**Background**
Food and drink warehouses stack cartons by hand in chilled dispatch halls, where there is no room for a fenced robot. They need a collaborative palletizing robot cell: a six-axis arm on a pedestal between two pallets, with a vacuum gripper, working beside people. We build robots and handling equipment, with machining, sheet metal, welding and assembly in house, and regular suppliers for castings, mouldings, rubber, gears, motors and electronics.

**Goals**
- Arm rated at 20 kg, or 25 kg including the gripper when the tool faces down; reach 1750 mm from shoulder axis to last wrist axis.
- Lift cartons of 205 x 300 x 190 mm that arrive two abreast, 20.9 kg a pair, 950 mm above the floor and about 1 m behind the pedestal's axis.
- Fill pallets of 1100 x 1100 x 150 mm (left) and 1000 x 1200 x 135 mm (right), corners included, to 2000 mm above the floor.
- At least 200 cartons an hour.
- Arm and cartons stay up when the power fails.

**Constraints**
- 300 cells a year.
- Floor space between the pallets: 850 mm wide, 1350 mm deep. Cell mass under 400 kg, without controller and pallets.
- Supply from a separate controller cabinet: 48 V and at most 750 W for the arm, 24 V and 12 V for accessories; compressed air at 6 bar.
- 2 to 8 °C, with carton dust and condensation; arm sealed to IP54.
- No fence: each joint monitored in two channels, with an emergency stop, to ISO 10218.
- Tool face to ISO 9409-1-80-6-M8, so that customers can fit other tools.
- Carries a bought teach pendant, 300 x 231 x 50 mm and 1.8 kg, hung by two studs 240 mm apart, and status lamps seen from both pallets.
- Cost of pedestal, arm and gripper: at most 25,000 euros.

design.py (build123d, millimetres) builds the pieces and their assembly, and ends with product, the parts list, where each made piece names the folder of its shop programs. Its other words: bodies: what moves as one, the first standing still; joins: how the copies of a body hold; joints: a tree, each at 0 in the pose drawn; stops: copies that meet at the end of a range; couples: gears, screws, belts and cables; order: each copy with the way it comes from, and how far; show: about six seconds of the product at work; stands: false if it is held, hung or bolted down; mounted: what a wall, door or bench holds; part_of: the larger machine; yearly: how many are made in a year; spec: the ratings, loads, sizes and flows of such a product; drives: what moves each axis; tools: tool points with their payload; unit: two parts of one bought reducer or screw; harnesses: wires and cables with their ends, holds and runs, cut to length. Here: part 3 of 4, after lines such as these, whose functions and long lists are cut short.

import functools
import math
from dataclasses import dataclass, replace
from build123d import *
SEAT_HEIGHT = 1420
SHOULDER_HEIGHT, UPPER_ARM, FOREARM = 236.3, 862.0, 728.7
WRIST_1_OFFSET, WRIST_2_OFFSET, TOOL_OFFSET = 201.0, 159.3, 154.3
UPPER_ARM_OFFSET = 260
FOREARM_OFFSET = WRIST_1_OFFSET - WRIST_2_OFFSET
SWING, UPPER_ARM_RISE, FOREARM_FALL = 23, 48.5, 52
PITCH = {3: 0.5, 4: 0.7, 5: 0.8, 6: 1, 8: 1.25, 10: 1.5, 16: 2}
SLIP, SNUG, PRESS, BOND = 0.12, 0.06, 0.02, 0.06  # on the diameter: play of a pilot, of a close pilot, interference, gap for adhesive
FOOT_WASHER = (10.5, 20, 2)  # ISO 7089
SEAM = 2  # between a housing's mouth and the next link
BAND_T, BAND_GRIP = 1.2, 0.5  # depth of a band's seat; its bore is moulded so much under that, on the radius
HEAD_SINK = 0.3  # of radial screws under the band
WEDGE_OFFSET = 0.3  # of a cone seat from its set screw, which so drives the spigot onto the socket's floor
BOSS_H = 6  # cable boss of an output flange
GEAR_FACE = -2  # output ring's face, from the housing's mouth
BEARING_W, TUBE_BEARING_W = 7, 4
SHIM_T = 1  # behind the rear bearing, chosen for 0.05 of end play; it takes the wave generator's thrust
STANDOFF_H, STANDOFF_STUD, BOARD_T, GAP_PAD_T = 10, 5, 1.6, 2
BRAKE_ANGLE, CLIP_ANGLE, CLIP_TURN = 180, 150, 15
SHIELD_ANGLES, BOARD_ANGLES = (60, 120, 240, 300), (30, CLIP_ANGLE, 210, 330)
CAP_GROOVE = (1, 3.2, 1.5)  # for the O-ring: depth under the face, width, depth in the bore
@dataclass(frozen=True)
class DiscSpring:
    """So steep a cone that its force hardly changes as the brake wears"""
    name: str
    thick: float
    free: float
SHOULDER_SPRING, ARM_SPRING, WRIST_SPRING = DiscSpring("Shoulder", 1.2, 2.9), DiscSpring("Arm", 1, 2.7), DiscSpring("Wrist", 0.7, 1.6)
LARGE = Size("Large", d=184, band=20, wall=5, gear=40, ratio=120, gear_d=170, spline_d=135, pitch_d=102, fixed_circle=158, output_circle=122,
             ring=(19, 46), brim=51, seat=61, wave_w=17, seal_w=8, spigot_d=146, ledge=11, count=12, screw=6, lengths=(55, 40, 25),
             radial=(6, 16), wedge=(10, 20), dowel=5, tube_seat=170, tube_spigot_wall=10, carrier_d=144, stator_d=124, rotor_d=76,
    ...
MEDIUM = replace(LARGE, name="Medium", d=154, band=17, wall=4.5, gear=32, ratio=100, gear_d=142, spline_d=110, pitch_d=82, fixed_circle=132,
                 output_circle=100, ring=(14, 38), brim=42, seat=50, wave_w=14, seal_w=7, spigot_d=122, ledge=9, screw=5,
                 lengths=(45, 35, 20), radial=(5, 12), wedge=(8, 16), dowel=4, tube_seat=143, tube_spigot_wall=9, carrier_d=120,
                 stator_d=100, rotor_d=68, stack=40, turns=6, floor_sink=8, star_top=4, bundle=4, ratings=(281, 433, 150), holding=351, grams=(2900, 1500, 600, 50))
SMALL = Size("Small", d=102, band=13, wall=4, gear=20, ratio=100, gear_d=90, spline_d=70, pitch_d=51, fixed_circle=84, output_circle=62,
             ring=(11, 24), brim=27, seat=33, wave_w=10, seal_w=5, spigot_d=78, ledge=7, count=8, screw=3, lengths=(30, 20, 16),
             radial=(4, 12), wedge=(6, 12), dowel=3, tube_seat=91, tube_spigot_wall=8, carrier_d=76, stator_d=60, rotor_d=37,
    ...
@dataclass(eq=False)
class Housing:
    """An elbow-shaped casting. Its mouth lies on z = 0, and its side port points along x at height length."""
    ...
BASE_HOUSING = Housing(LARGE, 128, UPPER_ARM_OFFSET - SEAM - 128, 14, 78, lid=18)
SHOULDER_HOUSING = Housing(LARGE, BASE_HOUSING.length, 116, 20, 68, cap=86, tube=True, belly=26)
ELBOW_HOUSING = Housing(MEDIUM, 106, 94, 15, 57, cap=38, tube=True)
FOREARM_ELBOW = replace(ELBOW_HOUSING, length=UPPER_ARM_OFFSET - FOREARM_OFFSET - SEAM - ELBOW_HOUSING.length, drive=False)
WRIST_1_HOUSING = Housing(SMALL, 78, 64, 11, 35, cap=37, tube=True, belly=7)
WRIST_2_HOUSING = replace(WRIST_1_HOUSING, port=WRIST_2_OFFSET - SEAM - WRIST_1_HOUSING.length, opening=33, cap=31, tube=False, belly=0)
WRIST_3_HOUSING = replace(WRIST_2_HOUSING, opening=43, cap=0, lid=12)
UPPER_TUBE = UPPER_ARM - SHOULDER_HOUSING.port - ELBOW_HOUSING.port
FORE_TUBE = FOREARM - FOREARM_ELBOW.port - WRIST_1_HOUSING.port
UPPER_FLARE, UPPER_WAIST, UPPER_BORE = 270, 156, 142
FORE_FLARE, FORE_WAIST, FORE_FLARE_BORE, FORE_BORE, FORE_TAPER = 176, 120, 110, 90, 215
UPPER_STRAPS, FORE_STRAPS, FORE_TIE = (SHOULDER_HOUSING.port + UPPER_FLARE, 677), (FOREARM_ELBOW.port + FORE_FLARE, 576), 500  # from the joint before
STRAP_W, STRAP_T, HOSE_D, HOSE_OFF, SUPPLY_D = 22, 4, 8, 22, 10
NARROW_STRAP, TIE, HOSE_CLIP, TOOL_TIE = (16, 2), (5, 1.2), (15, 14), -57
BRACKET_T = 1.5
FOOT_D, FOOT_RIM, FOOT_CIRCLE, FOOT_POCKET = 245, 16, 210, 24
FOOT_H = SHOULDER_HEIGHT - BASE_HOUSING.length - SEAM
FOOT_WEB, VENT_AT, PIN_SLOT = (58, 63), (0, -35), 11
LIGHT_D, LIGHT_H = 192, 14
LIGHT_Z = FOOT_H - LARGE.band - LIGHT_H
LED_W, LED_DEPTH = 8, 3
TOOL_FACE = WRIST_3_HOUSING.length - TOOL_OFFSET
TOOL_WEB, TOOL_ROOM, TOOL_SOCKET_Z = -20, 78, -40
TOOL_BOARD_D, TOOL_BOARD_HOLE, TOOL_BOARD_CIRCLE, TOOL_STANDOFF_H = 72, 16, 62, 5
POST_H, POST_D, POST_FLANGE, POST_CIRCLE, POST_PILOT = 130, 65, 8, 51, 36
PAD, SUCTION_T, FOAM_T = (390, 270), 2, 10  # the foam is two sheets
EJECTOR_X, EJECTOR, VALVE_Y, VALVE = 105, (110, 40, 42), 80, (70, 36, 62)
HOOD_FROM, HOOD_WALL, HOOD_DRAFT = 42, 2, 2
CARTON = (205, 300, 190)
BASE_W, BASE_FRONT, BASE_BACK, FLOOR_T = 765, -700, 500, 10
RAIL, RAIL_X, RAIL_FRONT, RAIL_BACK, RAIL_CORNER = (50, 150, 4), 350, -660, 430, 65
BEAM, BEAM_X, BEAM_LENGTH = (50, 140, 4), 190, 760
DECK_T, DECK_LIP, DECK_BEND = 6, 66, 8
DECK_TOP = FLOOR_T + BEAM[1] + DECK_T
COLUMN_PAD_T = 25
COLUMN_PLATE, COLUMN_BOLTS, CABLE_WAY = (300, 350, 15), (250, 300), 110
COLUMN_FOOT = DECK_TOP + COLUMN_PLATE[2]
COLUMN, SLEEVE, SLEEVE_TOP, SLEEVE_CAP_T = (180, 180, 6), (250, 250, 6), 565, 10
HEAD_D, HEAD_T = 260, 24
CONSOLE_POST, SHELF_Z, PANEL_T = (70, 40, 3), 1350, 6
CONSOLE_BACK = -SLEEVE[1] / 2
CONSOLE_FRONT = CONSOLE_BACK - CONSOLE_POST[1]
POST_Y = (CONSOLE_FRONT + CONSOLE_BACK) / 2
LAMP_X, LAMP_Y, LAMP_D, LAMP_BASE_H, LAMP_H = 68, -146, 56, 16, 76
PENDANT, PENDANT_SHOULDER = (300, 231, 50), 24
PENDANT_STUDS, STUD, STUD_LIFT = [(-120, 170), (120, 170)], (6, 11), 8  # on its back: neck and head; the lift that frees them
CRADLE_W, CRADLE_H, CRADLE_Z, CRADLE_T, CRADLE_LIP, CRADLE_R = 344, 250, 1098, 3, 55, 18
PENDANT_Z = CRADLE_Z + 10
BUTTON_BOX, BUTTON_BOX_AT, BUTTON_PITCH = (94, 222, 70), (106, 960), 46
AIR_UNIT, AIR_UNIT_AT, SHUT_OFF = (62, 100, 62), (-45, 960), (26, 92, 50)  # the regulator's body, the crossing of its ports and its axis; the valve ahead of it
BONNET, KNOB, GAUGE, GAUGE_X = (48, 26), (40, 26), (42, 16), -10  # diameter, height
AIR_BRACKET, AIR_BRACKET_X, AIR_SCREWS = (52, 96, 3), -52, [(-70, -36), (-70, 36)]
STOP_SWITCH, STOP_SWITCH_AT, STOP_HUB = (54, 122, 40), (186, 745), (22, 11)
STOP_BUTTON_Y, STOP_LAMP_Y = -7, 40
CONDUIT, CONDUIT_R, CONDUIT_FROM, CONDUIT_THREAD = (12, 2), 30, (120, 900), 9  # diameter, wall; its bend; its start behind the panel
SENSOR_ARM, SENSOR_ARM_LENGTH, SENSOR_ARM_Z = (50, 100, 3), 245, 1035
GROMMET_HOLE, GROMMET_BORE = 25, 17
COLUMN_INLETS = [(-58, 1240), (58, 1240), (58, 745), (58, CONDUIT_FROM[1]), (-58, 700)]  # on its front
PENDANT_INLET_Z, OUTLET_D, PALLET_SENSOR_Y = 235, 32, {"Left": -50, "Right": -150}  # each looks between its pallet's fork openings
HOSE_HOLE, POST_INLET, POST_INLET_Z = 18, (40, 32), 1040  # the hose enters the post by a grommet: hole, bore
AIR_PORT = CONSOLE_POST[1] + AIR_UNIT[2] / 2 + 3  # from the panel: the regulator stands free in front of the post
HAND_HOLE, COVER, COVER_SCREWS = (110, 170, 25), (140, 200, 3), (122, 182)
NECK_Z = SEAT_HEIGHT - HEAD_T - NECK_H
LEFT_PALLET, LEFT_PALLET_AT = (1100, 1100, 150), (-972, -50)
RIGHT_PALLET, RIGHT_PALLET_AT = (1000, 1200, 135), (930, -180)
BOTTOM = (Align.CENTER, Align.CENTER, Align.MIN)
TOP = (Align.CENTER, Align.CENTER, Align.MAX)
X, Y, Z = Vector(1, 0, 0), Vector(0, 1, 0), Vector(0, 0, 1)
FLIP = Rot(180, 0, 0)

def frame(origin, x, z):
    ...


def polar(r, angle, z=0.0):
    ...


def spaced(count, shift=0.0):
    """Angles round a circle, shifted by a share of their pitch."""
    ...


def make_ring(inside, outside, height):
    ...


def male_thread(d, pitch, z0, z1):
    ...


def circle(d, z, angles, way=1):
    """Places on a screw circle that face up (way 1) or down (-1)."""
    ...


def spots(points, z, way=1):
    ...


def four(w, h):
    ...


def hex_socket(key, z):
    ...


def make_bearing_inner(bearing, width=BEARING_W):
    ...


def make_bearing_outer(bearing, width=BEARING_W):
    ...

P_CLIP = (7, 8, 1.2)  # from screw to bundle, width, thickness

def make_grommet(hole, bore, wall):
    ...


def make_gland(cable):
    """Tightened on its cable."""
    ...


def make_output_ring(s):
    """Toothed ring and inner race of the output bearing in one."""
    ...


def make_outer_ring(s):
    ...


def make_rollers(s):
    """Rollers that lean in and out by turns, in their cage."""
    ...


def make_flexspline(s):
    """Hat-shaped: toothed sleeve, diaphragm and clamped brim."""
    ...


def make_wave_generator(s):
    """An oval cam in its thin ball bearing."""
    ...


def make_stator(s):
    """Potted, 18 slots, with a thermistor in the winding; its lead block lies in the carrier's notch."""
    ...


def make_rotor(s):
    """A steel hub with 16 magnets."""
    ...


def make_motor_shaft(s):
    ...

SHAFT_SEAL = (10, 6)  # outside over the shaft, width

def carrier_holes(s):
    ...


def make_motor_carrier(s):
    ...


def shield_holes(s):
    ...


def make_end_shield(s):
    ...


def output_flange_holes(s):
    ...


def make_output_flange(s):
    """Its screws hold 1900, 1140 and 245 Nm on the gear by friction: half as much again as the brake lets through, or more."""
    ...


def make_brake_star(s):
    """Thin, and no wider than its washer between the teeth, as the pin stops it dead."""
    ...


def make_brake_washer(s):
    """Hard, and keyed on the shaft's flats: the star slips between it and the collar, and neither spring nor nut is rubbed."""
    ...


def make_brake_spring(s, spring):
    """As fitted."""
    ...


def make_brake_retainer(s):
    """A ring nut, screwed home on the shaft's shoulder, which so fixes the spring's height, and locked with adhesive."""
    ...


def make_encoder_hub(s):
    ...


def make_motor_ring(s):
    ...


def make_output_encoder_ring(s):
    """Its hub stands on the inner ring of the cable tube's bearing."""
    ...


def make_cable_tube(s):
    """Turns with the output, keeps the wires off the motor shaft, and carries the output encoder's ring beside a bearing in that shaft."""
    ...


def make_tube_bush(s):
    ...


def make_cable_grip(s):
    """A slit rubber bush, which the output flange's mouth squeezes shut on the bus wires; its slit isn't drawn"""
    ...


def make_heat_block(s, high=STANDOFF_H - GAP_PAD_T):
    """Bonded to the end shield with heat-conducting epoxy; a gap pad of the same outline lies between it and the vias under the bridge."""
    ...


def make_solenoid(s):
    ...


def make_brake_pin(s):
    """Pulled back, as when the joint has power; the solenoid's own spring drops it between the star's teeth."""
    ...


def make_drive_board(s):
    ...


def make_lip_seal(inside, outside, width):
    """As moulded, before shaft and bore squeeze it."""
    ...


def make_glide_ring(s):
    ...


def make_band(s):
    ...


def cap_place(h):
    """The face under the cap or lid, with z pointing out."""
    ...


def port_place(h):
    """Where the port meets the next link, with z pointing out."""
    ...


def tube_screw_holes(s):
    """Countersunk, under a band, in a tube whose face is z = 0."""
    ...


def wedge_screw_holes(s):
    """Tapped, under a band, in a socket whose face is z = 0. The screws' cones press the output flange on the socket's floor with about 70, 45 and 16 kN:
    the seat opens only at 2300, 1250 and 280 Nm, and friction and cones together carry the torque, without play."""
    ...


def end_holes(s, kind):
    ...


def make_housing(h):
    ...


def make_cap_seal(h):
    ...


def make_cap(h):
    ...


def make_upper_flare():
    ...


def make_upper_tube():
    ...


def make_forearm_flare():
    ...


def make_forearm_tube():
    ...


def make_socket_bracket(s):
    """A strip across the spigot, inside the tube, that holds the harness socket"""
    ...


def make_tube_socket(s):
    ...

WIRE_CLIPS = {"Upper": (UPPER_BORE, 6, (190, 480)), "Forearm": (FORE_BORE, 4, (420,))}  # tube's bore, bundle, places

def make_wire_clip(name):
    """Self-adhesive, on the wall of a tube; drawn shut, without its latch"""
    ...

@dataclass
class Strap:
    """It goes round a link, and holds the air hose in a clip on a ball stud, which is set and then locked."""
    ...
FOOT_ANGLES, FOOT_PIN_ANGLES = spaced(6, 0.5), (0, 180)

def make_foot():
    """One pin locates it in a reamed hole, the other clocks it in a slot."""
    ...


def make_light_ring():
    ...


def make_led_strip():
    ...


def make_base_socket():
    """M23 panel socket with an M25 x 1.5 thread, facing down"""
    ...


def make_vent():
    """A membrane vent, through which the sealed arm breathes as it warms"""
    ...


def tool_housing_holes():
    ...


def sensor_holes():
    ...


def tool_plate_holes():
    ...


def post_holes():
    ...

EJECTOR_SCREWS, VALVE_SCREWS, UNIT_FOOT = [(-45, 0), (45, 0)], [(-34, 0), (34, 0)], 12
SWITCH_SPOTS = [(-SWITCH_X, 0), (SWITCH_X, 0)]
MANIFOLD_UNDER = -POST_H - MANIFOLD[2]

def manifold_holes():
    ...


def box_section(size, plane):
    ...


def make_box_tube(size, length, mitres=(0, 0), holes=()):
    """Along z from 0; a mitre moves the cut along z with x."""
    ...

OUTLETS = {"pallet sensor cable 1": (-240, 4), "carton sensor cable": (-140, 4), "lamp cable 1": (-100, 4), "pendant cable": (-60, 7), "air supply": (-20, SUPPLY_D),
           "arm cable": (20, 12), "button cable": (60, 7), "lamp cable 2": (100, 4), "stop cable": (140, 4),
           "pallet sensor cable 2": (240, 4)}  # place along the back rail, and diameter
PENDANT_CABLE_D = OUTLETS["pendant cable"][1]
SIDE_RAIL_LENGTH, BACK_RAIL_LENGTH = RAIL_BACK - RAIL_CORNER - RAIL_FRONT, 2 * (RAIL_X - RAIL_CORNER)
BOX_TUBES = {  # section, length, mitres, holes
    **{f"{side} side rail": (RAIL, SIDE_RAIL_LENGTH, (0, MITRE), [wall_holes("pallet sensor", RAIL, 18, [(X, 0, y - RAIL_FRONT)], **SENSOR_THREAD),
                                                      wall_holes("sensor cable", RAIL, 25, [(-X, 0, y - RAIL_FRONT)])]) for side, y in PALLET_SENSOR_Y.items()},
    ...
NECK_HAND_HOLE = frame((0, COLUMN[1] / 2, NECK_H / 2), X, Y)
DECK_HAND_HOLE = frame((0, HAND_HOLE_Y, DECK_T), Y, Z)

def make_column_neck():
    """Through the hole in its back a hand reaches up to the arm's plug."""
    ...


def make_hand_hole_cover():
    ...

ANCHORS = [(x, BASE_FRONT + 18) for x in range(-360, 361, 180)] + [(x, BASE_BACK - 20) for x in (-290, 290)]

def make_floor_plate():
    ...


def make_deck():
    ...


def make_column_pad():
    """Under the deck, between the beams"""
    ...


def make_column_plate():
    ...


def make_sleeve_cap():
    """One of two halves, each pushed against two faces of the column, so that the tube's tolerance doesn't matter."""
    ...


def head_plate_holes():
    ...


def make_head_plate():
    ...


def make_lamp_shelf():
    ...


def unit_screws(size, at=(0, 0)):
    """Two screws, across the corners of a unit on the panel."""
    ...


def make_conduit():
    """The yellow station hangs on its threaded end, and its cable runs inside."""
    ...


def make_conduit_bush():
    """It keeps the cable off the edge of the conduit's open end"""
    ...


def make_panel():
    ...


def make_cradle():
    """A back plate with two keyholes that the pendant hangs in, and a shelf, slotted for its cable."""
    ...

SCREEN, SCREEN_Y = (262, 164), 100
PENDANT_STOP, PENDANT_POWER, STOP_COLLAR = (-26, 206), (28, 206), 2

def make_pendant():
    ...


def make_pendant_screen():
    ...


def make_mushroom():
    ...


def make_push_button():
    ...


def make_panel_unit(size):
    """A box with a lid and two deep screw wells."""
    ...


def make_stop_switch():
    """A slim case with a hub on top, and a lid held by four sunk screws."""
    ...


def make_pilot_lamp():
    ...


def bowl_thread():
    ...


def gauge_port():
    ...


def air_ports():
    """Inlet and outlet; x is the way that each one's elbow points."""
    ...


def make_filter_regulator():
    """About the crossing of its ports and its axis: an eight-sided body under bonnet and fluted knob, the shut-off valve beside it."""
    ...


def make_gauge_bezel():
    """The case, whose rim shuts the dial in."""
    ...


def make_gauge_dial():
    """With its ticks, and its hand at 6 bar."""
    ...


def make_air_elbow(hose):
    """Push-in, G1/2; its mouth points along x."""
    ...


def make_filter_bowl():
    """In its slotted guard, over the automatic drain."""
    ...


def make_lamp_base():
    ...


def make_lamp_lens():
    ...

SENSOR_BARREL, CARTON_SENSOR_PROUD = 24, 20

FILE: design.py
def make_photo_sensor(proud=0):
    """With its lock nut."""
    with BuildPart() as sensor:
        with Locations((0, 0, proud)):
            Cylinder(9, SENSOR_BARREL, align=TOP)
        extrude(hex_socket(24, 0), 4)
    return sensor.part


def make_tube_plug(size):
    wide, high, wall = size
    with BuildPart() as plug:
        with BuildSketch():
            RectangleRounded(wide, high, 2 * wall)
        extrude(amount=4)
        extrude(box_section((wide - 2 * wall, high - 2 * wall, wall / 2), Plane.XY), -14)
    return plug.part


def make_anchor():
    """M12 anchor screw with a flanged head, as far as the floor"""
    with BuildPart() as anchor:
        Cylinder(6, FLOOR_T, align=TOP)
        Cylinder(13, 2.5, align=BOTTOM)
        extrude(hex_socket(18, 0), 12)
    return anchor.part


# ================================================================ what the cell works on
def make_pallet(size):
    long, wide, high = size
    with BuildPart() as pallet:
        with BuildSketch():
            RectangleRounded(long, wide, 25)
        extrude(amount=high)
        for plane, across in ((Plane.XZ, long), (Plane.YZ, wide)):
            with BuildSketch(plane):
                with Locations([(way * 0.21 * across, high / 2) for way in (-1, 1)]):
                    RectangleRounded(0.28 * across, 0.58 * high, 10)
            extrude(amount=max(long, wide), both=True, mode=Mode.SUBTRACT)
    return pallet.part


def make_carton():
    with BuildPart() as carton:
        Box(*CARTON, align=BOTTOM)
        chamfer(carton.edges(), 4)
    return carton.part


def carton_layer(level, columns, rows, gaps=()):
    return [Pos(CARTON[0] * i, CARTON[1] * j, CARTON[2] * level) for i in columns for j in rows if (i, j) not in gaps]


def make_stack(places):
    with BuildPart() as stack:
        with Locations(places):
            add(make_carton())
    return stack.part


def make_left_stack():
    return make_stack([p for level in range(2) for p in carton_layer(level, range(-2, 3), range(-1, 2), [(0, 0)])
                       + [Pos(CARTON[1] * i, 1.5 * CARTON[1] + CARTON[0] / 2, CARTON[2] * level) * Rot(0, 0, 90) for i in range(-1, 2)]])


def make_right_stack():
    rows = (-1.5, -0.5, 0.5, 1.5)
    return make_stack([p for level in range(5) for p in carton_layer(level, range(-2, 3), rows, [(0, j) for j in rows[:2]] * (level < 3))])


# ================================================================ where each copy stands, and in which order it goes in
OUTWARD, SIDEWAYS = (-X).rotate(Axis.Z, SWING), Y.rotate(Axis.Z, SWING)


def in_arm_plane(rise):
    return OUTWARD * math.cos(math.radians(rise)) + Z * math.sin(math.radians(rise))


UPPER_WAY, FORE_WAY = in_arm_plane(UPPER_ARM_RISE), in_arm_plane(-FOREARM_FALL)
BASE_CROSS = Z * (SEAT_HEIGHT + SHOULDER_HEIGHT)
SHOULDER_CROSS = BASE_CROSS + SIDEWAYS * UPPER_ARM_OFFSET
ELBOW_CROSS = SHOULDER_CROSS + UPPER_WAY * UPPER_ARM
FOREARM_CROSS = ELBOW_CROSS - SIDEWAYS * (UPPER_ARM_OFFSET - FOREARM_OFFSET)
WRIST_1_CROSS = FOREARM_CROSS + FORE_WAY * FOREARM
WRIST_2_CROSS = WRIST_1_CROSS + SIDEWAYS * (WRIST_1_OFFSET - FOREARM_OFFSET)
WRIST_3_CROSS = WRIST_2_CROSS + OUTWARD * WRIST_2_OFFSET
TOOL_POINT = WRIST_3_CROSS - Z * TOOL_OFFSET


def housing_place(h, cross, port_way, inward):
    return frame(cross - inward * h.length, port_way, inward)


AT_BASE = housing_place(BASE_HOUSING, BASE_CROSS, SIDEWAYS, Z)

AT_SHOULDER = housing_place(SHOULDER_HOUSING, SHOULDER_CROSS, UPPER_WAY, SIDEWAYS)
AT_ELBOW = housing_place(ELBOW_HOUSING, ELBOW_CROSS, -UPPER_WAY, SIDEWAYS)
AT_FOREARM = housing_place(FOREARM_ELBOW, FOREARM_CROSS, FORE_WAY, -SIDEWAYS)
AT_WRIST_1 = housing_place(WRIST_1_HOUSING, WRIST_1_CROSS, -FORE_WAY, -SIDEWAYS)
AT_WRIST_2 = housing_place(WRIST_2_HOUSING, WRIST_2_CROSS, -SIDEWAYS, -OUTWARD)
AT_WRIST_3 = housing_place(WRIST_3_HOUSING, WRIST_3_CROSS, -OUTWARD, Z)
AT_UPPER_TUBE, AT_FORE_TUBE = AT_SHOULDER * port_place(SHOULDER_HOUSING), AT_FOREARM * port_place(FOREARM_ELBOW)
AT_FOOT, AT_TOOL, AT_GRIPPER = Pos(0, 0, SEAT_HEIGHT), Pos(TOOL_POINT - Z * TOOL_FACE), Pos(TOOL_POINT)


def up(z):
    return Pos(0, 0, z)


def facing(x, y, z):
    """A place on the console, with z pointing at the operator."""
    return frame((x, y, z), X, -Y)


@dataclass(eq=False)
class Joint:
    name: str
    housing: Housing
    place: Location  # of the housing
    output: Location  # of the output flange: the same, turned about the axis
    body: str  # that the housing belongs to
    other: str  # that the output belongs to
    spring: DiscSpring  # of its brake
    carried: bool = False  # the housing is on the moving side


JOINTS = [Joint("base", BASE_HOUSING, AT_BASE, AT_FOOT * up(FOOT_H + SEAM), "shoulder link", "stand", ARM_SPRING, True),
          Joint("shoulder", SHOULDER_HOUSING, AT_SHOULDER, AT_BASE * port_place(BASE_HOUSING) * up(SEAM), "upper arm", "shoulder link", SHOULDER_SPRING, True),
          Joint("elbow", ELBOW_HOUSING, AT_ELBOW, AT_FOREARM * FLIP * up(SEAM), "upper arm", "forearm", ARM_SPRING),
          Joint("wrist 1", WRIST_1_HOUSING, AT_WRIST_1, AT_WRIST_2 * port_place(WRIST_2_HOUSING) * up(SEAM), "forearm", "wrist 1 link", WRIST_SPRING),
          Joint("wrist 2", WRIST_2_HOUSING, AT_WRIST_2, AT_WRIST_3 * port_place(WRIST_3_HOUSING) * up(SEAM), "wrist 1 link", "wrist 2 link", WRIST_SPRING),
          Joint("wrist 3", WRIST_3_HOUSING, AT_WRIST_3, AT_TOOL, "wrist 2 link", "tool", WRIST_SPRING)]

PLACES, BODIES, SCREWS, DOWELS, JOINS, ORDER = {}, {"stand": []}, {}, {}, [], []
PART = {}  # copies by joint and role
GRIPS = {}  # where the glands hold their cables


def put(piece, place, body="stand"):
    """Places a copy, and gives its name."""
    PLACES.setdefault(piece, []).append(place)
    BODIES.setdefault(body, []).append(f"{piece}-{len(PLACES[piece])}")
    return BODIES[body][-1]


def point(place, *local):
    return (place * Pos(*local)).position


def heading(place, local=Z):
    return point(place, local) - place.position


def step(copies, way, travel):
    return {"put": [copies] if isinstance(copies, str) else copies, "from": way, "travel": travel}


def group(name, first, *steps):
    return {"group": name, "steps": [{"put": [first]}, *steps]}


def join(how, copy, *others):
    JOINS.extend([copy, other, how] for other in others)
    return copy


def screw_words(kind, d, length):
    if kind == "Set":
        return {"bought": f"set screw with cone point, ISO 4027, M{d} x {length}, 45H", "finish": "blackened steel", "material": "steel",
                "threads": male_thread(d, PITCH[d], 0, 3 * d / 8 - length)}
    return {"bought": f"{dict(Cap='ISO4762', Countersunk='ISO10642', Button='ISO7380')[kind]} M{d}x{length}" + " 12.9" * (kind == "Cap" and d <= 6)}


def screws(kind, d, length, places, body="stand"):
    """Places screws, and gives their steps: one for each direction. All go in with medium thread locker."""
    piece = f"{kind} screw M{d}x{length}"
    SCREWS[piece] = screw_words(kind, d, length)
    ways = {}
    for place in places:
        ways.setdefault(tuple(round(v, 6) for v in heading(place)), []).append(put(piece, place, body))
    return [step(copies, way, length + 8) for way, copies in ways.items()]


def seats(holes, place, rise=0.0):
    return [place * p * up(rise) for p in holes.places]


def dowel(d, length, place, body, pressed_into):
    DOWELS[f"Dowel {d}x{length}"] = {"bought": f"ISO2338 {d}x{length}"}
    return step(join("press", put(f"Dowel {d}x{length}", place, body), pressed_into), heading(place), length + 5)


def gland(name, d, place):
    GRIPS[name] = {"by": put(f"Gland for {d} mm", place), "at": point(place, 0, 0, 12), "along": heading(place)}
    return GRIPS[name]["by"]


def shared(s):
    """The large and medium joints share what sits on the motor shaft."""
    return "Wrist" if s is SMALL else "Arm"


DRIVE_BOARDS = {LARGE: "Arm drive board", MEDIUM: "Elbow drive board", SMALL: "Wrist drive board"}


def clip_place(s):
    """The P-clip of the bus that runs through the joint stands on a post over one of the board's own."""
    return Pos(polar(s.board_d / 2 - 5, CLIP_ANGLE, s.board + BOARD_T + STANDOFF_H)) * Rot(0, 0, -CLIP_TURN)


def build_drive(j):
    """The cartridge: motor, brake, gear, encoders and board. Stator and front bearing are bonded, as aluminium would let go of a press fit when hot."""
    s, at, out = j.housing.size, j.place, j.output
    own, common, inward, rotor = s.name, shared(s), heading(at), f"{j.name} rotor"
    carrier = put(f"{own} motor carrier", at, j.body)
    stator = join("glue", put(f"{own} stator", at, j.body), carrier)
    seal = join("press", put(f"{common} shaft seal", at * up(s.floor - 1.5) * FLIP, j.body), carrier)
    shaft = put(f"{own} motor shaft", at, rotor)
    magnets = join("press", put(f"{own} rotor", at, rotor), shaft)
    brake = [put(name, at * up(z), rotor) for name, z in ((f"{common} brake star", s.star), (f"{common} brake washer", s.star + s.star_t),
                                                          (f"{j.spring.name} brake spring", s.nut - s.spring_h), (f"{common} brake retainer", s.nut))]
    rear = [join("press", put(f"{common} bearing inner ring", at * up(s.shield), rotor), shaft), put(f"{common} bearing outer ring", at * up(s.shield), j.body)]
    shim = put(f"{common} bearing shim", at * up(s.shield + BEARING_W), j.body)
    shield = put(f"{own} end shield", at, j.body)
    gear = [put(f"{own} flexspline", at, j.body), join("press", put(f"{own} wave generator", at, rotor), shaft), put(f"{own} output ring", out, j.other),
            put(f"{own} outer ring", at, j.body), put(f"{own} crossed rollers", at, j.body)]
    flange = put(f"{own} output flange", out, j.other)
    front = [join("press", put(f"{common} bearing inner ring", at * up(GEAR_FACE - BEARING_W), rotor), shaft),
             join("glue", put(f"{common} bearing outer ring", at * up(GEAR_FACE - BEARING_W), j.other), flange)]
    tube = join("glue", put(f"{own} cable tube", out, j.other), flange)
    steady = [join("glue", put(f"{common} tube bearing inner ring", at * up(s.tube_step), j.other), tube),
              join("glue", put(f"{common} tube bearing outer ring", at * up(s.tube_step), rotor), shaft)]
    hub = join("glue", put(f"{common} encoder hub", at * up(s.shield_top), rotor), shaft)
    motor_ring = join("glue", put(f"{common} motor encoder ring", at * up(s.shield_top), rotor), hub)
    output_ring = join("glue", put(f"{common} output encoder ring", out * up(s.shield_top), j.other), tube)
    bush = join("glue", put(f"{common} cable bush", out * up(s.tube_to), j.other), tube)
    shield_screws, posts, nose = shield_holes(s)
    solenoid = [put(f"{common} brake solenoid", at * nose.places[0], j.body), put(f"{common} brake pin", at * nose.places[0], f"{j.name} brake pin")]
    under_bridge = at * Pos(*s.heat_block[:2], s.shield_top)
    block = join("glue", put(f"{common} heat block", under_bridge, j.body), shield)
    gap_pad = join("glue", put(f"{common} gap pad", under_bridge * up(STANDOFF_H - GAP_PAD_T), j.body), block)
    board = put(DRIVE_BOARDS[s], at * up(s.board), j.body)
    on_board = dict(zip(BOARD_ANGLES, seats(posts, at, STANDOFF_H + BOARD_T)))
    output_screws, pin, _ = output_flange_holes(s)
    PART[j.name] = dict(stator=stator, rotor=magnets, flexspline=gear[0], wave=gear[1], ring=gear[2],
                        solenoid=solenoid[0], pin=solenoid[1], board=board, flange=flange, bush=bush)
    return group(f"{j.name} drive", carrier, step(stator, inward, 70), step(seal, -inward, 15),
                 group(f"{j.name} shaft", shaft, step(magnets, -inward, 120), *(step(c, inward, 35) for c in (*brake, rear))),
                 step(f"@{j.name} shaft", inward, 140), step(shim, inward, 15), step(shield, inward, 25),
                 *screws("Cap", s.shield_screw, 16, seats(shield_screws, at), j.body),
                 step(gear, -inward, 70),
                 *screws("Cap", s.screw, s.lengths[1], seats(carrier_holes(s)[1], at, s.brim - s.ring[0]), j.body),
                 step(front, -inward, 15),
                 group(f"{j.name} output", flange, step(tube, inward, 40), dowel(s.dowel, 4 * s.dowel - 4 + 2 * (s is SMALL), seats(pin, out, -pin.depth)[0], j.other, flange)),
                 step(f"@{j.name} output", -inward, 160),
                 *screws("Cap", s.screw, s.lengths[2], seats(output_screws, out, -output_screws.counterbore[1]), j.other),
                 *(step(c, inward, 25) for c in (steady, hub, motor_ring, output_ring, bush, solenoid, block, gap_pad)),
                 step([put("Standoff", p, j.body) for p in seats(posts, at)], inward, 15), step(board, inward, 25),
                 step(put("Standoff", on_board.pop(CLIP_ANGLE), j.body), inward, 15), *screws("Button", 3, 6, on_board.values(), j.body))


def build_joint(j):
    """A cartridge in its housing, sealed. It is changed as one unit, board and all: bands off, set screws out, bus unplugged."""
    h, s, at = j.housing, j.housing.size, j.place
    housing, outward = put(f"{j.name.capitalize()} housing", at, j.body), -heading(at)
    steps = [build_drive(j), step(f"@{j.name} drive", outward, 170),
             *screws("Cap", s.screw, s.lengths[0], seats(carrier_holes(s)[0], at, s.brim - s.ring[0]), j.body),
             step(join("press", put(f"{s.name} joint seal", at * up(s.seal_w + 0.5) * FLIP, j.body), housing), outward, 45),
             step(put(f"{s.name} glide ring", j.output * up(-SEAM), j.other), outward, 35)]
    mouth = j.output * up(s.socket_floor - BOSS_H) * FLIP
    how, liner = ("glue", "Arm cable bush") if j.other == "stand" else ("press", f"{s.name} cable grip")  # in the foot, the socket's potting holds the wires
    PART[j.name] |= dict(housing=housing, clip=put(f"P-clip {s.bundle}", at * clip_place(s), j.body), grip=join(how, put(liner, mouth, j.other), PART[j.name]["flange"]))
    steps += [step(PART[j.name]["clip"], -outward, 20), *screws("Button", 3, 6, [at * clip_place(s) * up(2 * P_CLIP[2])], j.body), step(PART[j.name]["grip"], outward, 15)]
    if h.tube and s is not LARGE:
        end = at * port_place(h) * up(s.band)
        bracket = put(f"{s.name} socket bracket", end, j.body)
        PART[j.name]["socket"] = join("snap", put(f"{s.name} harness socket", end, j.body), bracket)
        steps += [step(bracket, heading(end), 15), *screws("Button", 3, 6, seats(end_holes(s, "spigot")[1], at * port_place(h), BRACKET_T), j.body),
                  step(PART[j.name]["socket"], heading(end), 20)]
    return group(f"{j.name} joint", housing, *steps)


def close_socket(s, face, body, at_tube=False):
    """The radial screws of a socket, and the band that seals them. The spigot goes in with a film of sealant, not drawn"""
    d, length = s.wedge
    top = (s.spigot_d - SLIP) / 2 + WEDGE_OFFSET - 3 * d / 8 + length
    steps = (screws("Countersunk", *s.radial, seats(tube_screw_holes(s), face, -HEAD_SINK), body) if at_tube else
             screws("Set", d, length, seats(wedge_screw_holes(s), face, top + BAND_T - s.r), body))
    return steps + [{"put": [put(f"{s.name} band", face * up(-s.band), body)], "in_place": "opened"}]  # a closed ring, stretched on


def build_stand():
    """MIG welds. The arm's seat is machined after the head plate is welded to its neck; both weldments are coated last."""
    middle = FLOOR_T + RAIL[1] / 2
    floor = put("Floor plate", Location())
    sides = [join("weld", put(f"{side} side rail", frame((way * RAIL_X, RAIL_FRONT, middle), X * way, Y)), floor) for way, side in zip((-1, 1), PALLET_SENSOR_Y)]
    back = join("weld", put("Back rail", frame((-BACK_RAIL_LENGTH / 2, RAIL_BACK, middle), Y, X)), floor)
    bevels = [join("weld", put("Corner rail", frame((way * RAIL_X, RAIL_BACK - RAIL_CORNER, middle), X * way + Y, Y - X * way)), floor, side, back)
              for way, side in zip((-1, 1), sides)]
    beams = [join("weld", put("Beam", frame((way * BEAM_X, -BEAM_LENGTH / 2, FLOOR_T + BEAM[1] / 2), X, Y)), floor) for way in (-1, 1)]
    pad = join("weld", put("Column pad", up(DECK_TOP - DECK_T - COLUMN_PAD_T)), *beams)
    deck = join("weld", put("Deck", up(DECK_TOP - DECK_T)), *sides, back)
    plate = put("Column plate", up(DECK_TOP))
    column = join("weld", put("Column", up(COLUMN_FOOT)), plate)
    sleeve = join("weld", put("Column sleeve", up(COLUMN_FOOT)), plate)
    caps = [step(join("weld", put("Sleeve cap", up(SLEEVE_TOP) * Rot(0, 0, a)), sleeve, column), polar(1, a + 45), 200) for a in spaced(2)]
    neck = join("weld", put("Column neck", up(NECK_Z)), column)
    head = join("weld", put("Head plate", up(SEAT_HEIGHT - HEAD_T)), neck)
    post = join("weld", put("Console post", Pos(0, POST_Y, COLUMN_FOOT)), plate, sleeve)
    panel = join("weld", put("Panel", facing(0, CONSOLE_BACK + PANEL_T, 0)), post)
    conduit = join("weld", put("Switch conduit", AT_CONDUIT), panel)
    cradle = join("weld", put("Cradle", facing(0, CONSOLE_FRONT, CRADLE_Z)), post)
    shelf = join("weld", put("Lamp shelf", up(SHELF_Z)), post, neck)
    at_arm = frame((-COLUMN[0] / 2, 0, SENSOR_ARM_Z), Y, -X)
    arm = join("weld", put("Sensor arm", at_arm), column)
    ORDER.extend([{"put": [floor]}, *(step(c, Z, 170) for c in (beams, pad, sides, back, bevels, deck)),
                  group("column", plate, step(column, Z, 30), step(sleeve, Z, 1250), *caps, group("head", neck, step(head, Z, 30)), step("@head", Z, 30), step(post, -Y, 60),
                        step(panel, X, 260), step(conduit, X, 60), step(shelf, -Y, 100), step(cradle, -Y, 30), step(arm, -X, 100)),
                  step("@column", Z, 30),
                  *screws("Cap", 16, 45, spots(four(*COLUMN_BOLTS), COLUMN_FOOT)),
                  step([join("press", put("Rail plug", facing(way * RAIL_X, RAIL_FRONT, middle)), side) for way, side in zip((-1, 1), sides)], -Y, 16),
                  step([put("Floor anchor", Pos(x, y, FLOOR_T)) for x, y in ANCHORS], Z, 110),
                  *(step(put("Pallet sensor", frame((way * (RAIL_X + RAIL[0] / 2), y, middle), Z, X * way)), X * way, 30) for way, y in zip((-1, 1), PALLET_SENSOR_Y.values())),
                  step(put("Carton sensor", seats(BOX_TUBES["Sensor arm"][3][0], at_arm)[0]), Y, 30),
                  step(join("press", put("Arm plug", at_arm * up(SENSOR_ARM_LENGTH)), arm), -X, 20),
                  step([join("snap", put("Grommet", facing(x, -COLUMN[1] / 2, z)), column if z < NECK_Z else neck) for x, z in COLUMN_INLETS], -Y, 12),
                  step(gland("sleeve", PENDANT_CABLE_D, frame((-SLEEVE[0] / 2, 0, PENDANT_INLET_Z), Z, -X)), -X, 12),
                  step([gland(name, d, frame((x, RAIL_BACK + RAIL[0] / 2, middle), Z, Y)) for name, (x, d) in OUTLETS.items()], Y, 12),
                  step(join("snap", put("Hose grommet", Pos(0, POST_Y, SHELF_Z + PANEL_T)), shelf), Z, 12),
                  *(dowel(8, 20, p, "stand", head) for p in seats(head_plate_holes()[1], up(SEAT_HEIGHT - HEAD_T), -12))])


AT_PENDANT = facing(0, CONSOLE_FRONT - CRADLE_T, PENDANT_Z)
AT_BUTTON_BOX = facing(BUTTON_BOX_AT[0], CONSOLE_BACK, BUTTON_BOX_AT[1])
AT_AIR_UNIT = facing(AIR_UNIT_AT[0], CONSOLE_BACK - AIR_PORT, AIR_UNIT_AT[1])
AT_AIR_PORTS = seats(air_ports(), AT_AIR_UNIT)
AT_CONDUIT = facing(CONDUIT_FROM[0], CONSOLE_BACK + PANEL_T + CONDUIT[0] / 2, CONDUIT_FROM[1])
AT_STOP_SWITCH = facing(STOP_SWITCH_AT[0], AT_CONDUIT.position.Y + STOP_SWITCH[2] / 2, STOP_SWITCH_AT[1])


def build_console():
    for way in (-1, 1):
        ORDER.append(step([put(name, Pos(way * LAMP_X, LAMP_Y, SHELF_Z + PANEL_T)) for name in ("Lamp base", "Lamp lens")], Z, 20))
    ORDER.append(step(join("snap", put("Post grommet", facing(0, CONSOLE_FRONT, POST_INLET_Z)), "Console post-1"), -Y, 12))
    ORDER.append(step(join("press", put("Conduit bush", frame(AT_CONDUIT.position, Y, -X)), "Switch conduit-1"), -X, 10))
    buttons = [put(f"{colour} button", AT_BUTTON_BOX * Pos(0, (1.5 - k) * BUTTON_PITCH, BUTTON_BOX[2])) for k, colour in enumerate(("White", "Black", "Black", "White"))]
    station = [put("Stop switch", AT_STOP_SWITCH), *(put(name, AT_STOP_SWITCH * Pos(0, y, STOP_SWITCH[2])) for name, y in (("Stop button", STOP_BUTTON_Y), ("Stop lamp", STOP_LAMP_Y)))]
    gauge = [put(name, AT_AIR_UNIT * gauge_port().places[0] * up(z)) for name, z in (("Gauge bezel", 0), ("Gauge dial", GAUGE[1] - 4))]
    air_unit = [put("Filter-regulator", AT_AIR_UNIT), put("Filter bowl", AT_AIR_UNIT * bowl_thread().places[0])]
    ORDER.extend([step(station, -Z, 20),
                  step([put("Button box", AT_BUTTON_BOX), *buttons], -Y, 60), *screws("Cap", 4, 12, [AT_BUTTON_BOX * p for p in spots(unit_screws(BUTTON_BOX), 6)]),
                  step(air_unit, -Y, 60), *screws("Button", 4, 10, [AT_AIR_UNIT * p for p in spots(AIR_SCREWS, AIR_BRACKET[2] - AIR_PORT)]), step(gauge, -Y, 15)])
    ORDER.extend(step(put(name, at), heading(at), 12) for name, at in zip(("Air inlet fitting", "Air outlet elbow"), AT_AIR_PORTS))
    pendant = [join("rests", put("Pendant", AT_PENDANT), "Cradle-1"), put("Pendant screen", AT_PENDANT * Pos(0, SCREEN_Y, PENDANT[2] - 3)),
               put("Pendant stop button", AT_PENDANT * Pos(*PENDANT_STOP, PENDANT[2] + STOP_COLLAR))]
    ORDER.append({"put": pendant, "path": [Z * STUD_LIFT, Y * -70]})
    for at in (up(NECK_Z) * NECK_HAND_HOLE, up(DECK_TOP - DECK_T) * DECK_HAND_HOLE):
        ORDER.extend([step(put("Hand hole cover", at), heading(at), 20), *screws("Button", 5, 10, [at * p for p in spots(four(*COVER_SCREWS), COVER[2])])])


def build_foot():
    foot, pockets = put("Foot", AT_FOOT), circle(FOOT_CIRCLE, SEAT_HEIGHT + FOOT_RIM, FOOT_ANGLES)
    ORDER.extend([group("foot", foot, step(put("Base socket", AT_FOOT * up(FOOT_WEB[0])), -Z, 70), step(put("Vent", AT_FOOT * Pos(*VENT_AT, FOOT_WEB[0]) * FLIP), -Z, 70),
                        {"put": [join("glue", put("LED strip", AT_FOOT * up(LIGHT_Z + (LIGHT_H - LED_W + 1) / 2)), foot)], "in_place": "wound"},
                        step(join("glue", put("Light ring", AT_FOOT * up(LIGHT_Z)), foot), Z, 40)),
                  step("@foot", Z, 30), *(step(put("Foot washer", p), polar(1, a), 40) for p, a in zip(pockets, FOOT_ANGLES)),
                  *screws("Cap", 10, 30, [p * up(FOOT_WASHER[2]) for p in pockets])])


def build_tube(name, at, sizes, seam, length, next_joint):
    """A tube on its spigot, and the joint at its far end. The two lengths are TIG welded with 4043 filler, on a mandrel that holds both seats in line;
    then both rings of holes are drilled in one jig."""
    body = next_joint.body
    flare = put(f"{name} flare", at, body)
    tube = join("weld", put(f"{name} tube", at, body), flare)
    clips = [{"put": [join("glue", put(f"{name} wire clip", at * up(z), body), flare if z < seam else tube)],
              "path": [heading(at, X) * -15, heading(at) * (-z - 20 if z < seam else length - z + 20)]} for z in WIRE_CLIPS[name][2]]
    ORDER.extend([group(f"{name} link", flare, step(tube, heading(at), 20), *clips),
                  step(f"@{name} link", heading(at), 40), *close_socket(sizes[0], at * FLIP, body, True),
                  build_joint(next_joint), step(f"@{next_joint.name} joint", heading(at), 50), *close_socket(sizes[1], at * up(length), body, True)])


AT_TOOL_BOARD = AT_TOOL * up(TOOL_WEB - TOOL_STANDOFF_H) * FLIP
CAPS = {"Base lid": BASE_HOUSING, "Shoulder cap": SHOULDER_HOUSING, "Elbow cap": ELBOW_HOUSING, "Wrist 1 cap": WRIST_1_HOUSING, "Wrist cap": WRIST_2_HOUSING, "Wrist lid": WRIST_3_HOUSING}


def build_arm():
    base, shoulder, elbow, wrist_1, wrist_2, wrist_3 = JOINTS
    for j in (base, shoulder):
        ORDER.extend([build_joint(j), step(f"@{j.name} joint", heading(j.place), 50), *close_socket(LARGE, j.output * up(-SEAM), j.other)])
    build_tube("Upper", AT_UPPER_TUBE, (LARGE, MEDIUM), UPPER_FLARE, UPPER_TUBE, elbow)
    ORDER.extend([step(put("Forearm elbow", AT_FOREARM, "forearm"), heading(AT_FOREARM), 50), *close_socket(MEDIUM, AT_FOREARM * FLIP, "forearm")])
    build_tube("Forearm", AT_FORE_TUBE, (MEDIUM, SMALL), FORE_FLARE, FORE_TUBE, wrist_1)
    for before, j in ((wrist_1, wrist_2), (wrist_2, wrist_3)):
        ORDER.extend([build_joint(j), step(f"@{j.name} joint", -heading(before.place), 40), *close_socket(SMALL, before.output * up(-SEAM), j.body)])
    _, posts, _, _, socket = tool_housing_holes()
    ORDER.extend([group("tool flange", put("Tool housing", AT_TOOL, "tool"),
                        step([put("Short standoff", p * FLIP, "tool") for p in seats(posts, AT_TOOL, -posts.depth)], -Z, 55),
                        step(put("Tool board", AT_TOOL_BOARD, "tool"), -Z, 50),
                        *screws("Button", 3, 5, [p * FLIP for p in seats(posts, AT_TOOL, -posts.depth - TOOL_STANDOFF_H - BOARD_T)], "tool"),
                        step(put("Tool socket", seats(socket, AT_TOOL)[0], "tool"), -X, 15)),
                  step("@tool flange", -Z, 30), *close_socket(SMALL, AT_TOOL * up(-SEAM), "tool"),
                  step(put("Force sensor", AT_TOOL, "tool"), -Z, 20), *screws("Cap", 4, 12, seats(sensor_holes()[0], AT_TOOL), "tool"),
                  step(put("Tool plate", AT_TOOL, "tool"), -Z, 10), *screws("Countersunk", 5, 12, seats(tool_plate_holes()[2], AT_TOOL), "tool")])
    for h, at, body, housing in [(j.housing, j.place, j.body, PART[j.name]["housing"]) for j in JOINTS] + [(FOREARM_ELBOW, AT_FOREARM, "forearm", "Forearm elbow-1")]:
        name, face = next(name for name, like in CAPS.items() if like.opening == h.opening), at * cap_place(h)
        seal = put(f"{name} O-ring", face * up(-CAP_GROOVE[0] - CAP_GROOVE[1] / 2), body)
        ORDER.extend([step(seal, heading(face), 30), step(join("snap", put(name, face, body), housing), heading(face), 60)])


AT_EJECTORS = [AT_GRIPPER * Pos(way * EJECTOR_X, 0, -POST_H) for way in (-1, 1)]
AT_SWITCHES = [AT_GRIPPER * p for p in spots(SWITCH_SPOTS, -POST_H)]
AT_VALVE = AT_GRIPPER * Pos(0, VALVE_Y, -POST_H)
PAD_FACE = MANIFOLD_UNDER - SUCTION_T - 2 * FOAM_T
UPPER_TOP, FORE_TOP = in_arm_plane(UPPER_ARM_RISE + 90), in_arm_plane(90 - FOREARM_FALL)
def round_upper_arm(at, roll):
    return frame(SHOULDER_CROSS + UPPER_WAY * at, UPPER_TOP, UPPER_WAY) * Rot(0, 0, roll)


def round_forearm(at, roll):
    return frame(FOREARM_CROSS + FORE_WAY * at, FORE_TOP, FORE_WAY) * Rot(0, 0, roll)


STRAPS = {  # in the hose's order; the first two lie on the black bands at both sides of the base's joint, with their clips behind it
    "Foot strap": Strap(LARGE.d, AT_FOOT * up(FOOT_H - LARGE.band / 2) * Rot(0, 0, 40), "stand", "Large band-1", -80, 20, size=NARROW_STRAP),
    "Shoulder strap": Strap(LARGE.d, AT_BASE * port_place(BASE_HOUSING) * up(-LARGE.band / 2) * Rot(0, 0, 105), "shoulder link", "Large band-2", 75, 25, size=NARROW_STRAP),
    "Lower arm strap": Strap(UPPER_WAIST, round_upper_arm(UPPER_STRAPS[0], -15), "upper arm", "Upper tube-1", 15, -20, off=30),
    "Upper arm strap": Strap(MEDIUM.d, round_upper_arm(UPPER_STRAPS[1], 0), "upper arm", "Upper tube-1", 60, 0, off=30),
    "Forearm strap": Strap(FORE_WAIST, round_forearm(FORE_STRAPS[0], 5), "forearm", "Forearm tube-1", -45, -35, off=45),
    "Forearm tie": Strap(SMALL.d, round_forearm(FORE_TIE, -15), "forearm", "Forearm tube-1", -25, 10, off=12, size=TIE),
    "Wrist strap": Strap(SMALL.d, round_forearm(FORE_STRAPS[1], 15), "forearm", "Forearm tube-1", -55, 55, off=34),
    "Tool tie": Strap(SMALL.d, AT_TOOL * up(TOOL_TIE) * Rot(0, 0, 115), "tool", "Tool housing-1", 180, -35, off=16, size=TIE),
}


def build_gripper():
    post_screws, plate_screws, _, _, unit_holes, *_, hood_screws = manifold_holes()
    tool_screws, pin, _ = post_holes()
    post, plate = put("Gripper post", AT_GRIPPER, "tool"), put("Suction plate", AT_GRIPPER * up(MANIFOLD_UNDER - SUCTION_T), "tool")
    backing = join("glue", put("Foam pad", AT_GRIPPER * up(PAD_FACE + FOAM_T), "tool"), plate)
    ORDER.extend([group("post", post, dowel(8, 16, seats(pin, AT_GRIPPER, -pin.depth)[0], "tool", post)), step("@post", -Z, 20),
                  *screws("Cap", 8, 20, [p * FLIP for p in seats(tool_screws, AT_GRIPPER, -POST_FLANGE)], "tool"),
                  group("manifold", put("Manifold", AT_GRIPPER, "tool"),
                        *(step([put("Ejector", at, "tool"), put("Ejector fitting", at, "tool")], Z, 20) for at in AT_EJECTORS),
                        step([put("Vacuum switch", at, "tool") for at in AT_SWITCHES], Z, 20),
                        step(put("Vacuum valve", AT_VALVE, "tool"), Z, 20), *screws("Cap", 3, 20, seats(unit_holes, AT_GRIPPER, UNIT_FOOT), "tool"),
                        step([put("Gripper hood", AT_GRIPPER * up(-POST_H) * Rot(0, 0, a), "tool") for a in spaced(2)], Z, 80),
                        *screws("Button", 3, 8, seats(hood_screws, AT_GRIPPER, HOOD_WALL), "tool")),
                  step("@manifold", -Z, 20), *screws("Cap", 6, 20, seats(post_screws, AT_GRIPPER, -post_screws.counterbore[1]), "tool"),
                  step(plate, -Z, 10), *screws("Button", 4, 10, seats(plate_screws, AT_GRIPPER, SUCTION_T), "tool"),
                  step(backing, -Z, 10), step(join("glue", put("Foam pad", AT_GRIPPER * up(PAD_FACE), "tool"), backing), -Z, 10)])
    for name, s in STRAPS.items():
        ORDER.append({"put": [join("tie", put(name, s.place, s.body), s.on)], "in_place": "wound"})

def load_cell():
    for side, size, at, shift in (("Left", LEFT_PALLET, LEFT_PALLET_AT, -CARTON[0] / 2), ("Right", RIGHT_PALLET, RIGHT_PALLET_AT, 0)):
        pallet = put(f"{side} pallet", Pos(*at))
        ORDER.extend([step(pallet, -Y, 1300), step(join("rests", put(f"{side} stack", Pos(at[0], at[1] + shift, size[2])), pallet), Z, 50)])
    for way in (-1, 1):
        ORDER.append(step(put("Carton", AT_GRIPPER * Pos(way * (CARTON[0] / 2 + 0.5), 0, PAD_FACE - CARTON[2]), "tool"), -Z, 50))


for build in (build_stand, build_foot, build_arm, build_gripper, build_console, load_cell):
    build()


def copies(piece, shape):
    return [place * shape for place in PLACES[piece]]


if __name__ == "__main__":
    assembly = Compound(children=[
        *copies("Floor plate", make_floor_plate()),  # Floor plate
        *copies("Left side rail", make_box_tube(*BOX_TUBES["Left side rail"])),  # Left side rail
        *copies("Right side rail", make_box_tube(*BOX_TUBES["Right side rail"])),  # Right side rail
        *copies("Corner rail", make_box_tube(*BOX_TUBES["Corner rail"])),  # Corner rail
        *copies("Back rail", make_box_tube(*BOX_TUBES["Back rail"])),  # Back rail
        *copies("Beam", make_box_tube(*BOX_TUBES["Beam"])),  # Beam
        *copies("Column", make_box_tube(*BOX_TUBES["Column"])),  # Column
        *copies("Column neck", make_column_neck()),  # Column neck
        *copies("Column sleeve", make_box_tube(*BOX_TUBES["Column sleeve"])),  # Column sleeve
        *copies("Console post", make_box_tube(*BOX_TUBES["Console post"])),  # Console post
        *copies("Sensor arm", make_box_tube(*BOX_TUBES["Sensor arm"])),  # Sensor arm
        *copies("Deck", make_deck()),  # Deck
        *copies("Hand hole cover", make_hand_hole_cover()),  # Hand hole cover
        *copies("Column pad", make_column_pad()),  # Column pad
        *copies("Column plate", make_column_plate()),  # Column plate
        *copies("Sleeve cap", make_sleeve_cap()),  # Sleeve cap
        *copies("Head plate", make_head_plate()),  # Head plate
        *copies("Lamp shelf", make_lamp_shelf()),  # Lamp shelf
        *copies("Panel", make_panel()),  # Panel
        *copies("Cradle", make_cradle()),  # Cradle
        *copies("Pendant", make_pendant()),  # Pendant
        *copies("Pendant screen", make_pendant_screen()),  # Pendant screen
        *copies("Pendant stop button", make_mushroom()),  # Pendant stop button
        *copies("Button box", make_panel_unit(BUTTON_BOX)),  # Button box
        *copies("White button", make_push_button()),  # White button
        *copies("Black button", make_push_button()),  # Black button
        *copies("Switch conduit", make_conduit()),  # Switch conduit
        *copies("Stop switch", make_stop_switch()),  # Stop switch
        *copies("Stop button", make_push_button()),  # Stop button
        *copies("Stop lamp", make_pilot_lamp()),  # Stop lamp
        *copies("Filter-regulator", make_filter_regulator()),  # Filter-regulator
        *copies("Filter bowl", make_filter_bowl()),  # Filter bowl
        *copies("Gauge bezel", make_gauge_bezel()),  # Gauge bezel
        *copies("Gauge dial", make_gauge_dial()),  # Gauge dial
        *copies("Air inlet fitting", make_air_elbow(SUPPLY_D)),  # Air inlet fitting
        *copies("Air outlet elbow", make_air_elbow(HOSE_D)),  # Air outlet elbow
        *copies("Lamp base", make_lamp_base()),  # Lamp base
        *copies("Lamp lens", make_lamp_lens()),  # Lamp lens
        *copies("Pallet sensor", make_photo_sensor()),  # Pallet sensor
        *copies("Carton sensor", make_photo_sensor(CARTON_SENSOR_PROUD)),  # Carton sensor
        *copies("Rail plug", make_tube_plug(RAIL)),  # Rail plug
        *copies("Arm plug", make_tube_plug(SENSOR_ARM)),  # Arm plug
        *copies("Grommet", make_grommet(GROMMET_HOLE, GROMMET_BORE, COLUMN[2])),  # Grommet
        *copies("Hose grommet", make_grommet(HOSE_HOLE, HOSE_D, PANEL_T)),  # Hose grommet
        *copies("Post grommet", make_grommet(*POST_INLET, CONSOLE_POST[2])),  # Post grommet
        *copies("Conduit bush", make_conduit_bush()),  # Conduit bush
        *copies("Gland for 4 mm", make_gland(4)),  # Gland for 4 mm
        *copies("Gland for 7 mm", make_gland(7)),  # Gland for 7 mm
        *copies("Gland for 10 mm", make_gland(10)),  # Gland for 10 mm
        *copies("Gland for 12 mm", make_gland(12)),  # Gland for 12 mm
        *copies("Floor anchor", make_anchor()),  # Floor anchor
        *copies("Foot", make_foot()),  # Foot
        *copies("Light ring", make_light_ring()),  # Light ring
        *copies("LED strip", make_led_strip()),  # LED strip
        *copies("Base socket", make_base_socket()),  # Base socket
        *copies("Vent", make_vent()),  # Vent
        *copies("Foot washer", make_ring(*FOOT_WASHER)),  # Foot washer
        *copies("Base housing", make_housing(BASE_HOUSING)),  # Base housing
        *copies("Shoulder housing", make_housing(SHOULDER_HOUSING)),  # Shoulder housing
        *copies("Elbow housing", make_housing(ELBOW_HOUSING)),  # Elbow housing
        *copies("Forearm elbow", make_housing(FOREARM_ELBOW)),  # Forearm elbow
        *copies("Wrist 1 housing", make_housing(WRIST_1_HOUSING)),  # Wrist 1 housing
        *copies("Wrist 2 housing", make_housing(WRIST_2_HOUSING)),  # Wrist 2 housing
        *copies("Wrist 3 housing", make_housing(WRIST_3_HOUSING)),  # Wrist 3 housing
        *copies("Base lid", make_cap(CAPS["Base lid"])),  # Base lid
        *copies("Base lid O-ring", make_cap_seal(CAPS["Base lid"])),  # Base lid O-ring
        *copies("Shoulder cap", make_cap(CAPS["Shoulder cap"])),  # Shoulder cap
        *copies("Shoulder cap O-ring", make_cap_seal(CAPS["Shoulder cap"])),  # Shoulder cap O-ring
        *copies("Elbow cap", make_cap(CAPS["Elbow cap"])),  # Elbow cap
        *copies("Elbow cap O-ring", make_cap_seal(CAPS["Elbow cap"])),  # Elbow cap O-ring
        *copies("Wrist 1 cap", make_cap(CAPS["Wrist 1 cap"])),  # Wrist 1 cap
        *copies("Wrist 1 cap O-ring", make_cap_seal(CAPS["Wrist 1 cap"])),  # Wrist 1 cap O-ring
        *copies("Wrist cap", make_cap(CAPS["Wrist cap"])),  # Wrist cap
        *copies("Wrist cap O-ring", make_cap_seal(CAPS["Wrist cap"])),  # Wrist cap O-ring
        *copies("Wrist lid", make_cap(CAPS["Wrist lid"])),  # Wrist lid
        *copies("Wrist lid O-ring", make_cap_seal(CAPS["Wrist lid"])),  # Wrist lid O-ring
        *copies("Upper flare", make_upper_flare()),  # Upper flare
        *copies("Upper tube", make_upper_tube()),  # Upper tube
        *copies("Forearm flare", make_forearm_flare()),  # Forearm flare
        *copies("Forearm tube", make_forearm_tube()),  # Forearm tube
        *copies("Upper wire clip", make_wire_clip("Upper")),  # Upper wire clip
        *copies("Forearm wire clip", make_wire_clip("Forearm")),  # Forearm wire clip
        *copies("Medium socket bracket", make_socket_bracket(MEDIUM)),  # Medium socket bracket
        *copies("Medium harness socket", make_tube_socket(MEDIUM)),  # Medium harness socket
        *copies("Small socket bracket", make_socket_bracket(SMALL)),  # Small socket bracket
        *copies("Small harness socket", make_tube_socket(SMALL)),  # Small harness socket
        *copies("Large motor carrier", make_motor_carrier(LARGE)),  # Large motor carrier
        *copies("Large stator", make_stator(LARGE)),  # Large stator
        *copies("Large rotor", make_rotor(LARGE)),  # Large rotor
        *copies("Large motor shaft", make_motor_shaft(LARGE)),  # Large motor shaft
        *copies("Large end shield", make_end_shield(LARGE)),  # Large end shield
        *copies("Large flexspline", make_flexspline(LARGE)),  # Large flexspline
        *copies("Large wave generator", make_wave_generator(LARGE)),  # Large wave generator
        *copies("Large output ring", make_output_ring(LARGE)),  # Large output ring
        *copies("Large outer ring", make_outer_ring(LARGE)),  # Large outer ring
        *copies("Large output flange", make_output_flange(LARGE)),  # Large output flange
        *copies("Large cable tube", make_cable_tube(LARGE)),  # Large cable tube
        *copies("Large cable grip", make_cable_grip(LARGE)),  # Large cable grip
        *copies("Large glide ring", make_glide_ring(LARGE)),  # Large glide ring
        *copies("Large band", make_band(LARGE)),  # Large band
        *copies("Large crossed rollers", make_rollers(LARGE)),  # Large crossed rollers
        *copies("Large joint seal", make_lip_seal(LARGE.spigot_d, LARGE.gear_d, LARGE.seal_w)),  # Large joint seal
        *copies("Medium motor carrier", make_motor_carrier(MEDIUM)),  # Medium motor carrier
        *copies("Medium stator", make_stator(MEDIUM)),  # Medium stator
        *copies("Medium rotor", make_rotor(MEDIUM)),  # Medium rotor
        *copies("Medium motor shaft", make_motor_shaft(MEDIUM)),  # Medium motor shaft
        *copies("Medium end shield", make_end_shield(MEDIUM)),  # Medium end shield
        *copies("Medium flexspline", make_flexspline(MEDIUM)),  # Medium flexspline
        *copies("Medium wave generator", make_wave_generator(MEDIUM)),  # Medium wave generator
        *copies("Medium output ring", make_output_ring(MEDIUM)),  # Medium output ring
        *copies("Medium outer ring", make_outer_ring(MEDIUM)),  # Medium outer ring
        *copies("Medium output flange", make_output_flange(MEDIUM)),  # Medium output flange
        *copies("Medium cable tube", make_cable_tube(MEDIUM)),  # Medium cable tube
        *copies("Medium cable grip", make_cable_grip(MEDIUM)),  # Medium cable grip
        *copies("Medium glide ring", make_glide_ring(MEDIUM)),  # Medium glide ring
        *copies("Medium band", make_band(MEDIUM)),  # Medium band
        *copies("Medium crossed rollers", make_rollers(MEDIUM)),  # Medium crossed rollers
        *copies("Medium joint seal", make_lip_seal(MEDIUM.spigot_d, MEDIUM.gear_d, MEDIUM.seal_w)),  # Medium joint seal
        *copies("Small motor carrier", make_motor_carrier(SMALL)),  # Small motor carrier
        *copies("Small stator", make_stator(SMALL)),  # Small stator
        *copies("Small rotor", make_rotor(SMALL)),  # Small rotor
        *copies("Small motor shaft", make_motor_shaft(SMALL)),  # Small motor shaft
        *copies("Small end shield", make_end_shield(SMALL)),  # Small end shield
        *copies("Small flexspline", make_flexspline(SMALL)),  # Small flexspline
        *copies("Small wave generator", make_wave_generator(SMALL)),  # Small wave generator
        *copies("Small output ring", make_output_ring(SMALL)),  # Small output ring
        *copies("Small outer ring", make_outer_ring(SMALL)),  # Small outer ring
        *copies("Small output flange", make_output_flange(SMALL)),  # Small output flange
        *copies("Small cable tube", make_cable_tube(SMALL)),  # Small cable tube
        *copies("Small cable grip", make_cable_grip(SMALL)),  # Small cable grip
        *copies("Small glide ring", make_glide_ring(SMALL)),  # Small glide ring
        *copies("Small band", make_band(SMALL)),  # Small band
        *copies("Small crossed rollers", make_rollers(SMALL)),  # Small crossed rollers
        *copies("Small joint seal", make_lip_seal(SMALL.spigot_d, SMALL.gear_d, SMALL.seal_w)),  # Small joint seal
        *copies("Arm brake star", make_brake_star(LARGE)),  # Arm brake star
        *copies("Arm brake washer", make_brake_washer(LARGE)),  # Arm brake washer
        *copies("Arm brake retainer", make_brake_retainer(LARGE)),  # Arm brake retainer
        *copies("Arm brake pin", make_brake_pin(LARGE)),  # Arm brake pin
        *copies("Arm encoder hub", make_encoder_hub(LARGE)),  # Arm encoder hub
        *copies("Arm drive board", make_drive_board(LARGE)),  # Arm drive board
        *copies("Elbow drive board", make_drive_board(MEDIUM)),  # Elbow drive board
        *copies("Arm heat block", make_heat_block(LARGE)),  # Arm heat block
        *copies("Arm gap pad", make_heat_block(LARGE, GAP_PAD_T)),  # Arm gap pad
        *copies("Arm brake solenoid", make_solenoid(LARGE)),  # Arm brake solenoid
        *copies("Arm brake spring", make_brake_spring(LARGE, ARM_SPRING)),  # Arm brake spring
        *copies("Shoulder brake spring", make_brake_spring(LARGE, SHOULDER_SPRING)),  # Shoulder brake spring
        *copies("Arm bearing inner ring", make_bearing_inner(LARGE.bearing)),  # Arm bearing inner ring
        *copies("Arm bearing outer ring", make_bearing_outer(LARGE.bearing)),  # Arm bearing outer ring
        *copies("Arm tube bearing inner ring", make_bearing_inner(LARGE.tube_bearing, TUBE_BEARING_W)),  # Arm tube bearing inner ring
        *copies("Arm tube bearing outer ring", make_bearing_outer(LARGE.tube_bearing, TUBE_BEARING_W)),  # Arm tube bearing outer ring
        *copies("Arm bearing shim", make_ring(LARGE.bearing[2] - 5, LARGE.bearing[2] - 0.4, SHIM_T)),  # Arm bearing shim
        *copies("Arm shaft seal", make_lip_seal(LARGE.shaft[1], LARGE.shaft[1] + SHAFT_SEAL[0], SHAFT_SEAL[1])),  # Arm shaft seal
        *copies("Arm motor encoder ring", make_motor_ring(LARGE)),  # Arm motor encoder ring
        *copies("Arm output encoder ring", make_output_encoder_ring(LARGE)),  # Arm output encoder ring
        *copies("Arm cable bush", make_tube_bush(LARGE)),  # Arm cable bush
        *copies("Wrist brake star", make_brake_star(SMALL)),  # Wrist brake star
        *copies("Wrist brake washer", make_brake_washer(SMALL)),  # Wrist brake washer
        *copies("Wrist brake retainer", make_brake_retainer(SMALL)),  # Wrist brake retainer
        *copies("Wrist brake pin", make_brake_pin(SMALL)),  # Wrist brake pin
        *copies("Wrist encoder hub", make_encoder_hub(SMALL)),  # Wrist encoder hub
        *copies("Wrist drive board", make_drive_board(SMALL)),  # Wrist drive board
        *copies("Wrist heat block", make_heat_block(SMALL)),  # Wrist heat block
        *copies("Wrist gap pad", make_heat_block(SMALL, GAP_PAD_T)),  # Wrist gap pad
        *copies("Wrist brake solenoid", make_solenoid(SMALL)),  # Wrist brake solenoid
        *copies("Wrist brake spring", make_brake_spring(SMALL, WRIST_SPRING)),  # Wrist brake spring
        *copies("Wrist bearing inner ring", make_bearing_inner(SMALL.bearing)),  # Wrist bearing inner ring
        *copies("Wrist bearing outer ring", make_bearing_outer(SMALL.bearing)),  # Wrist bearing outer ring
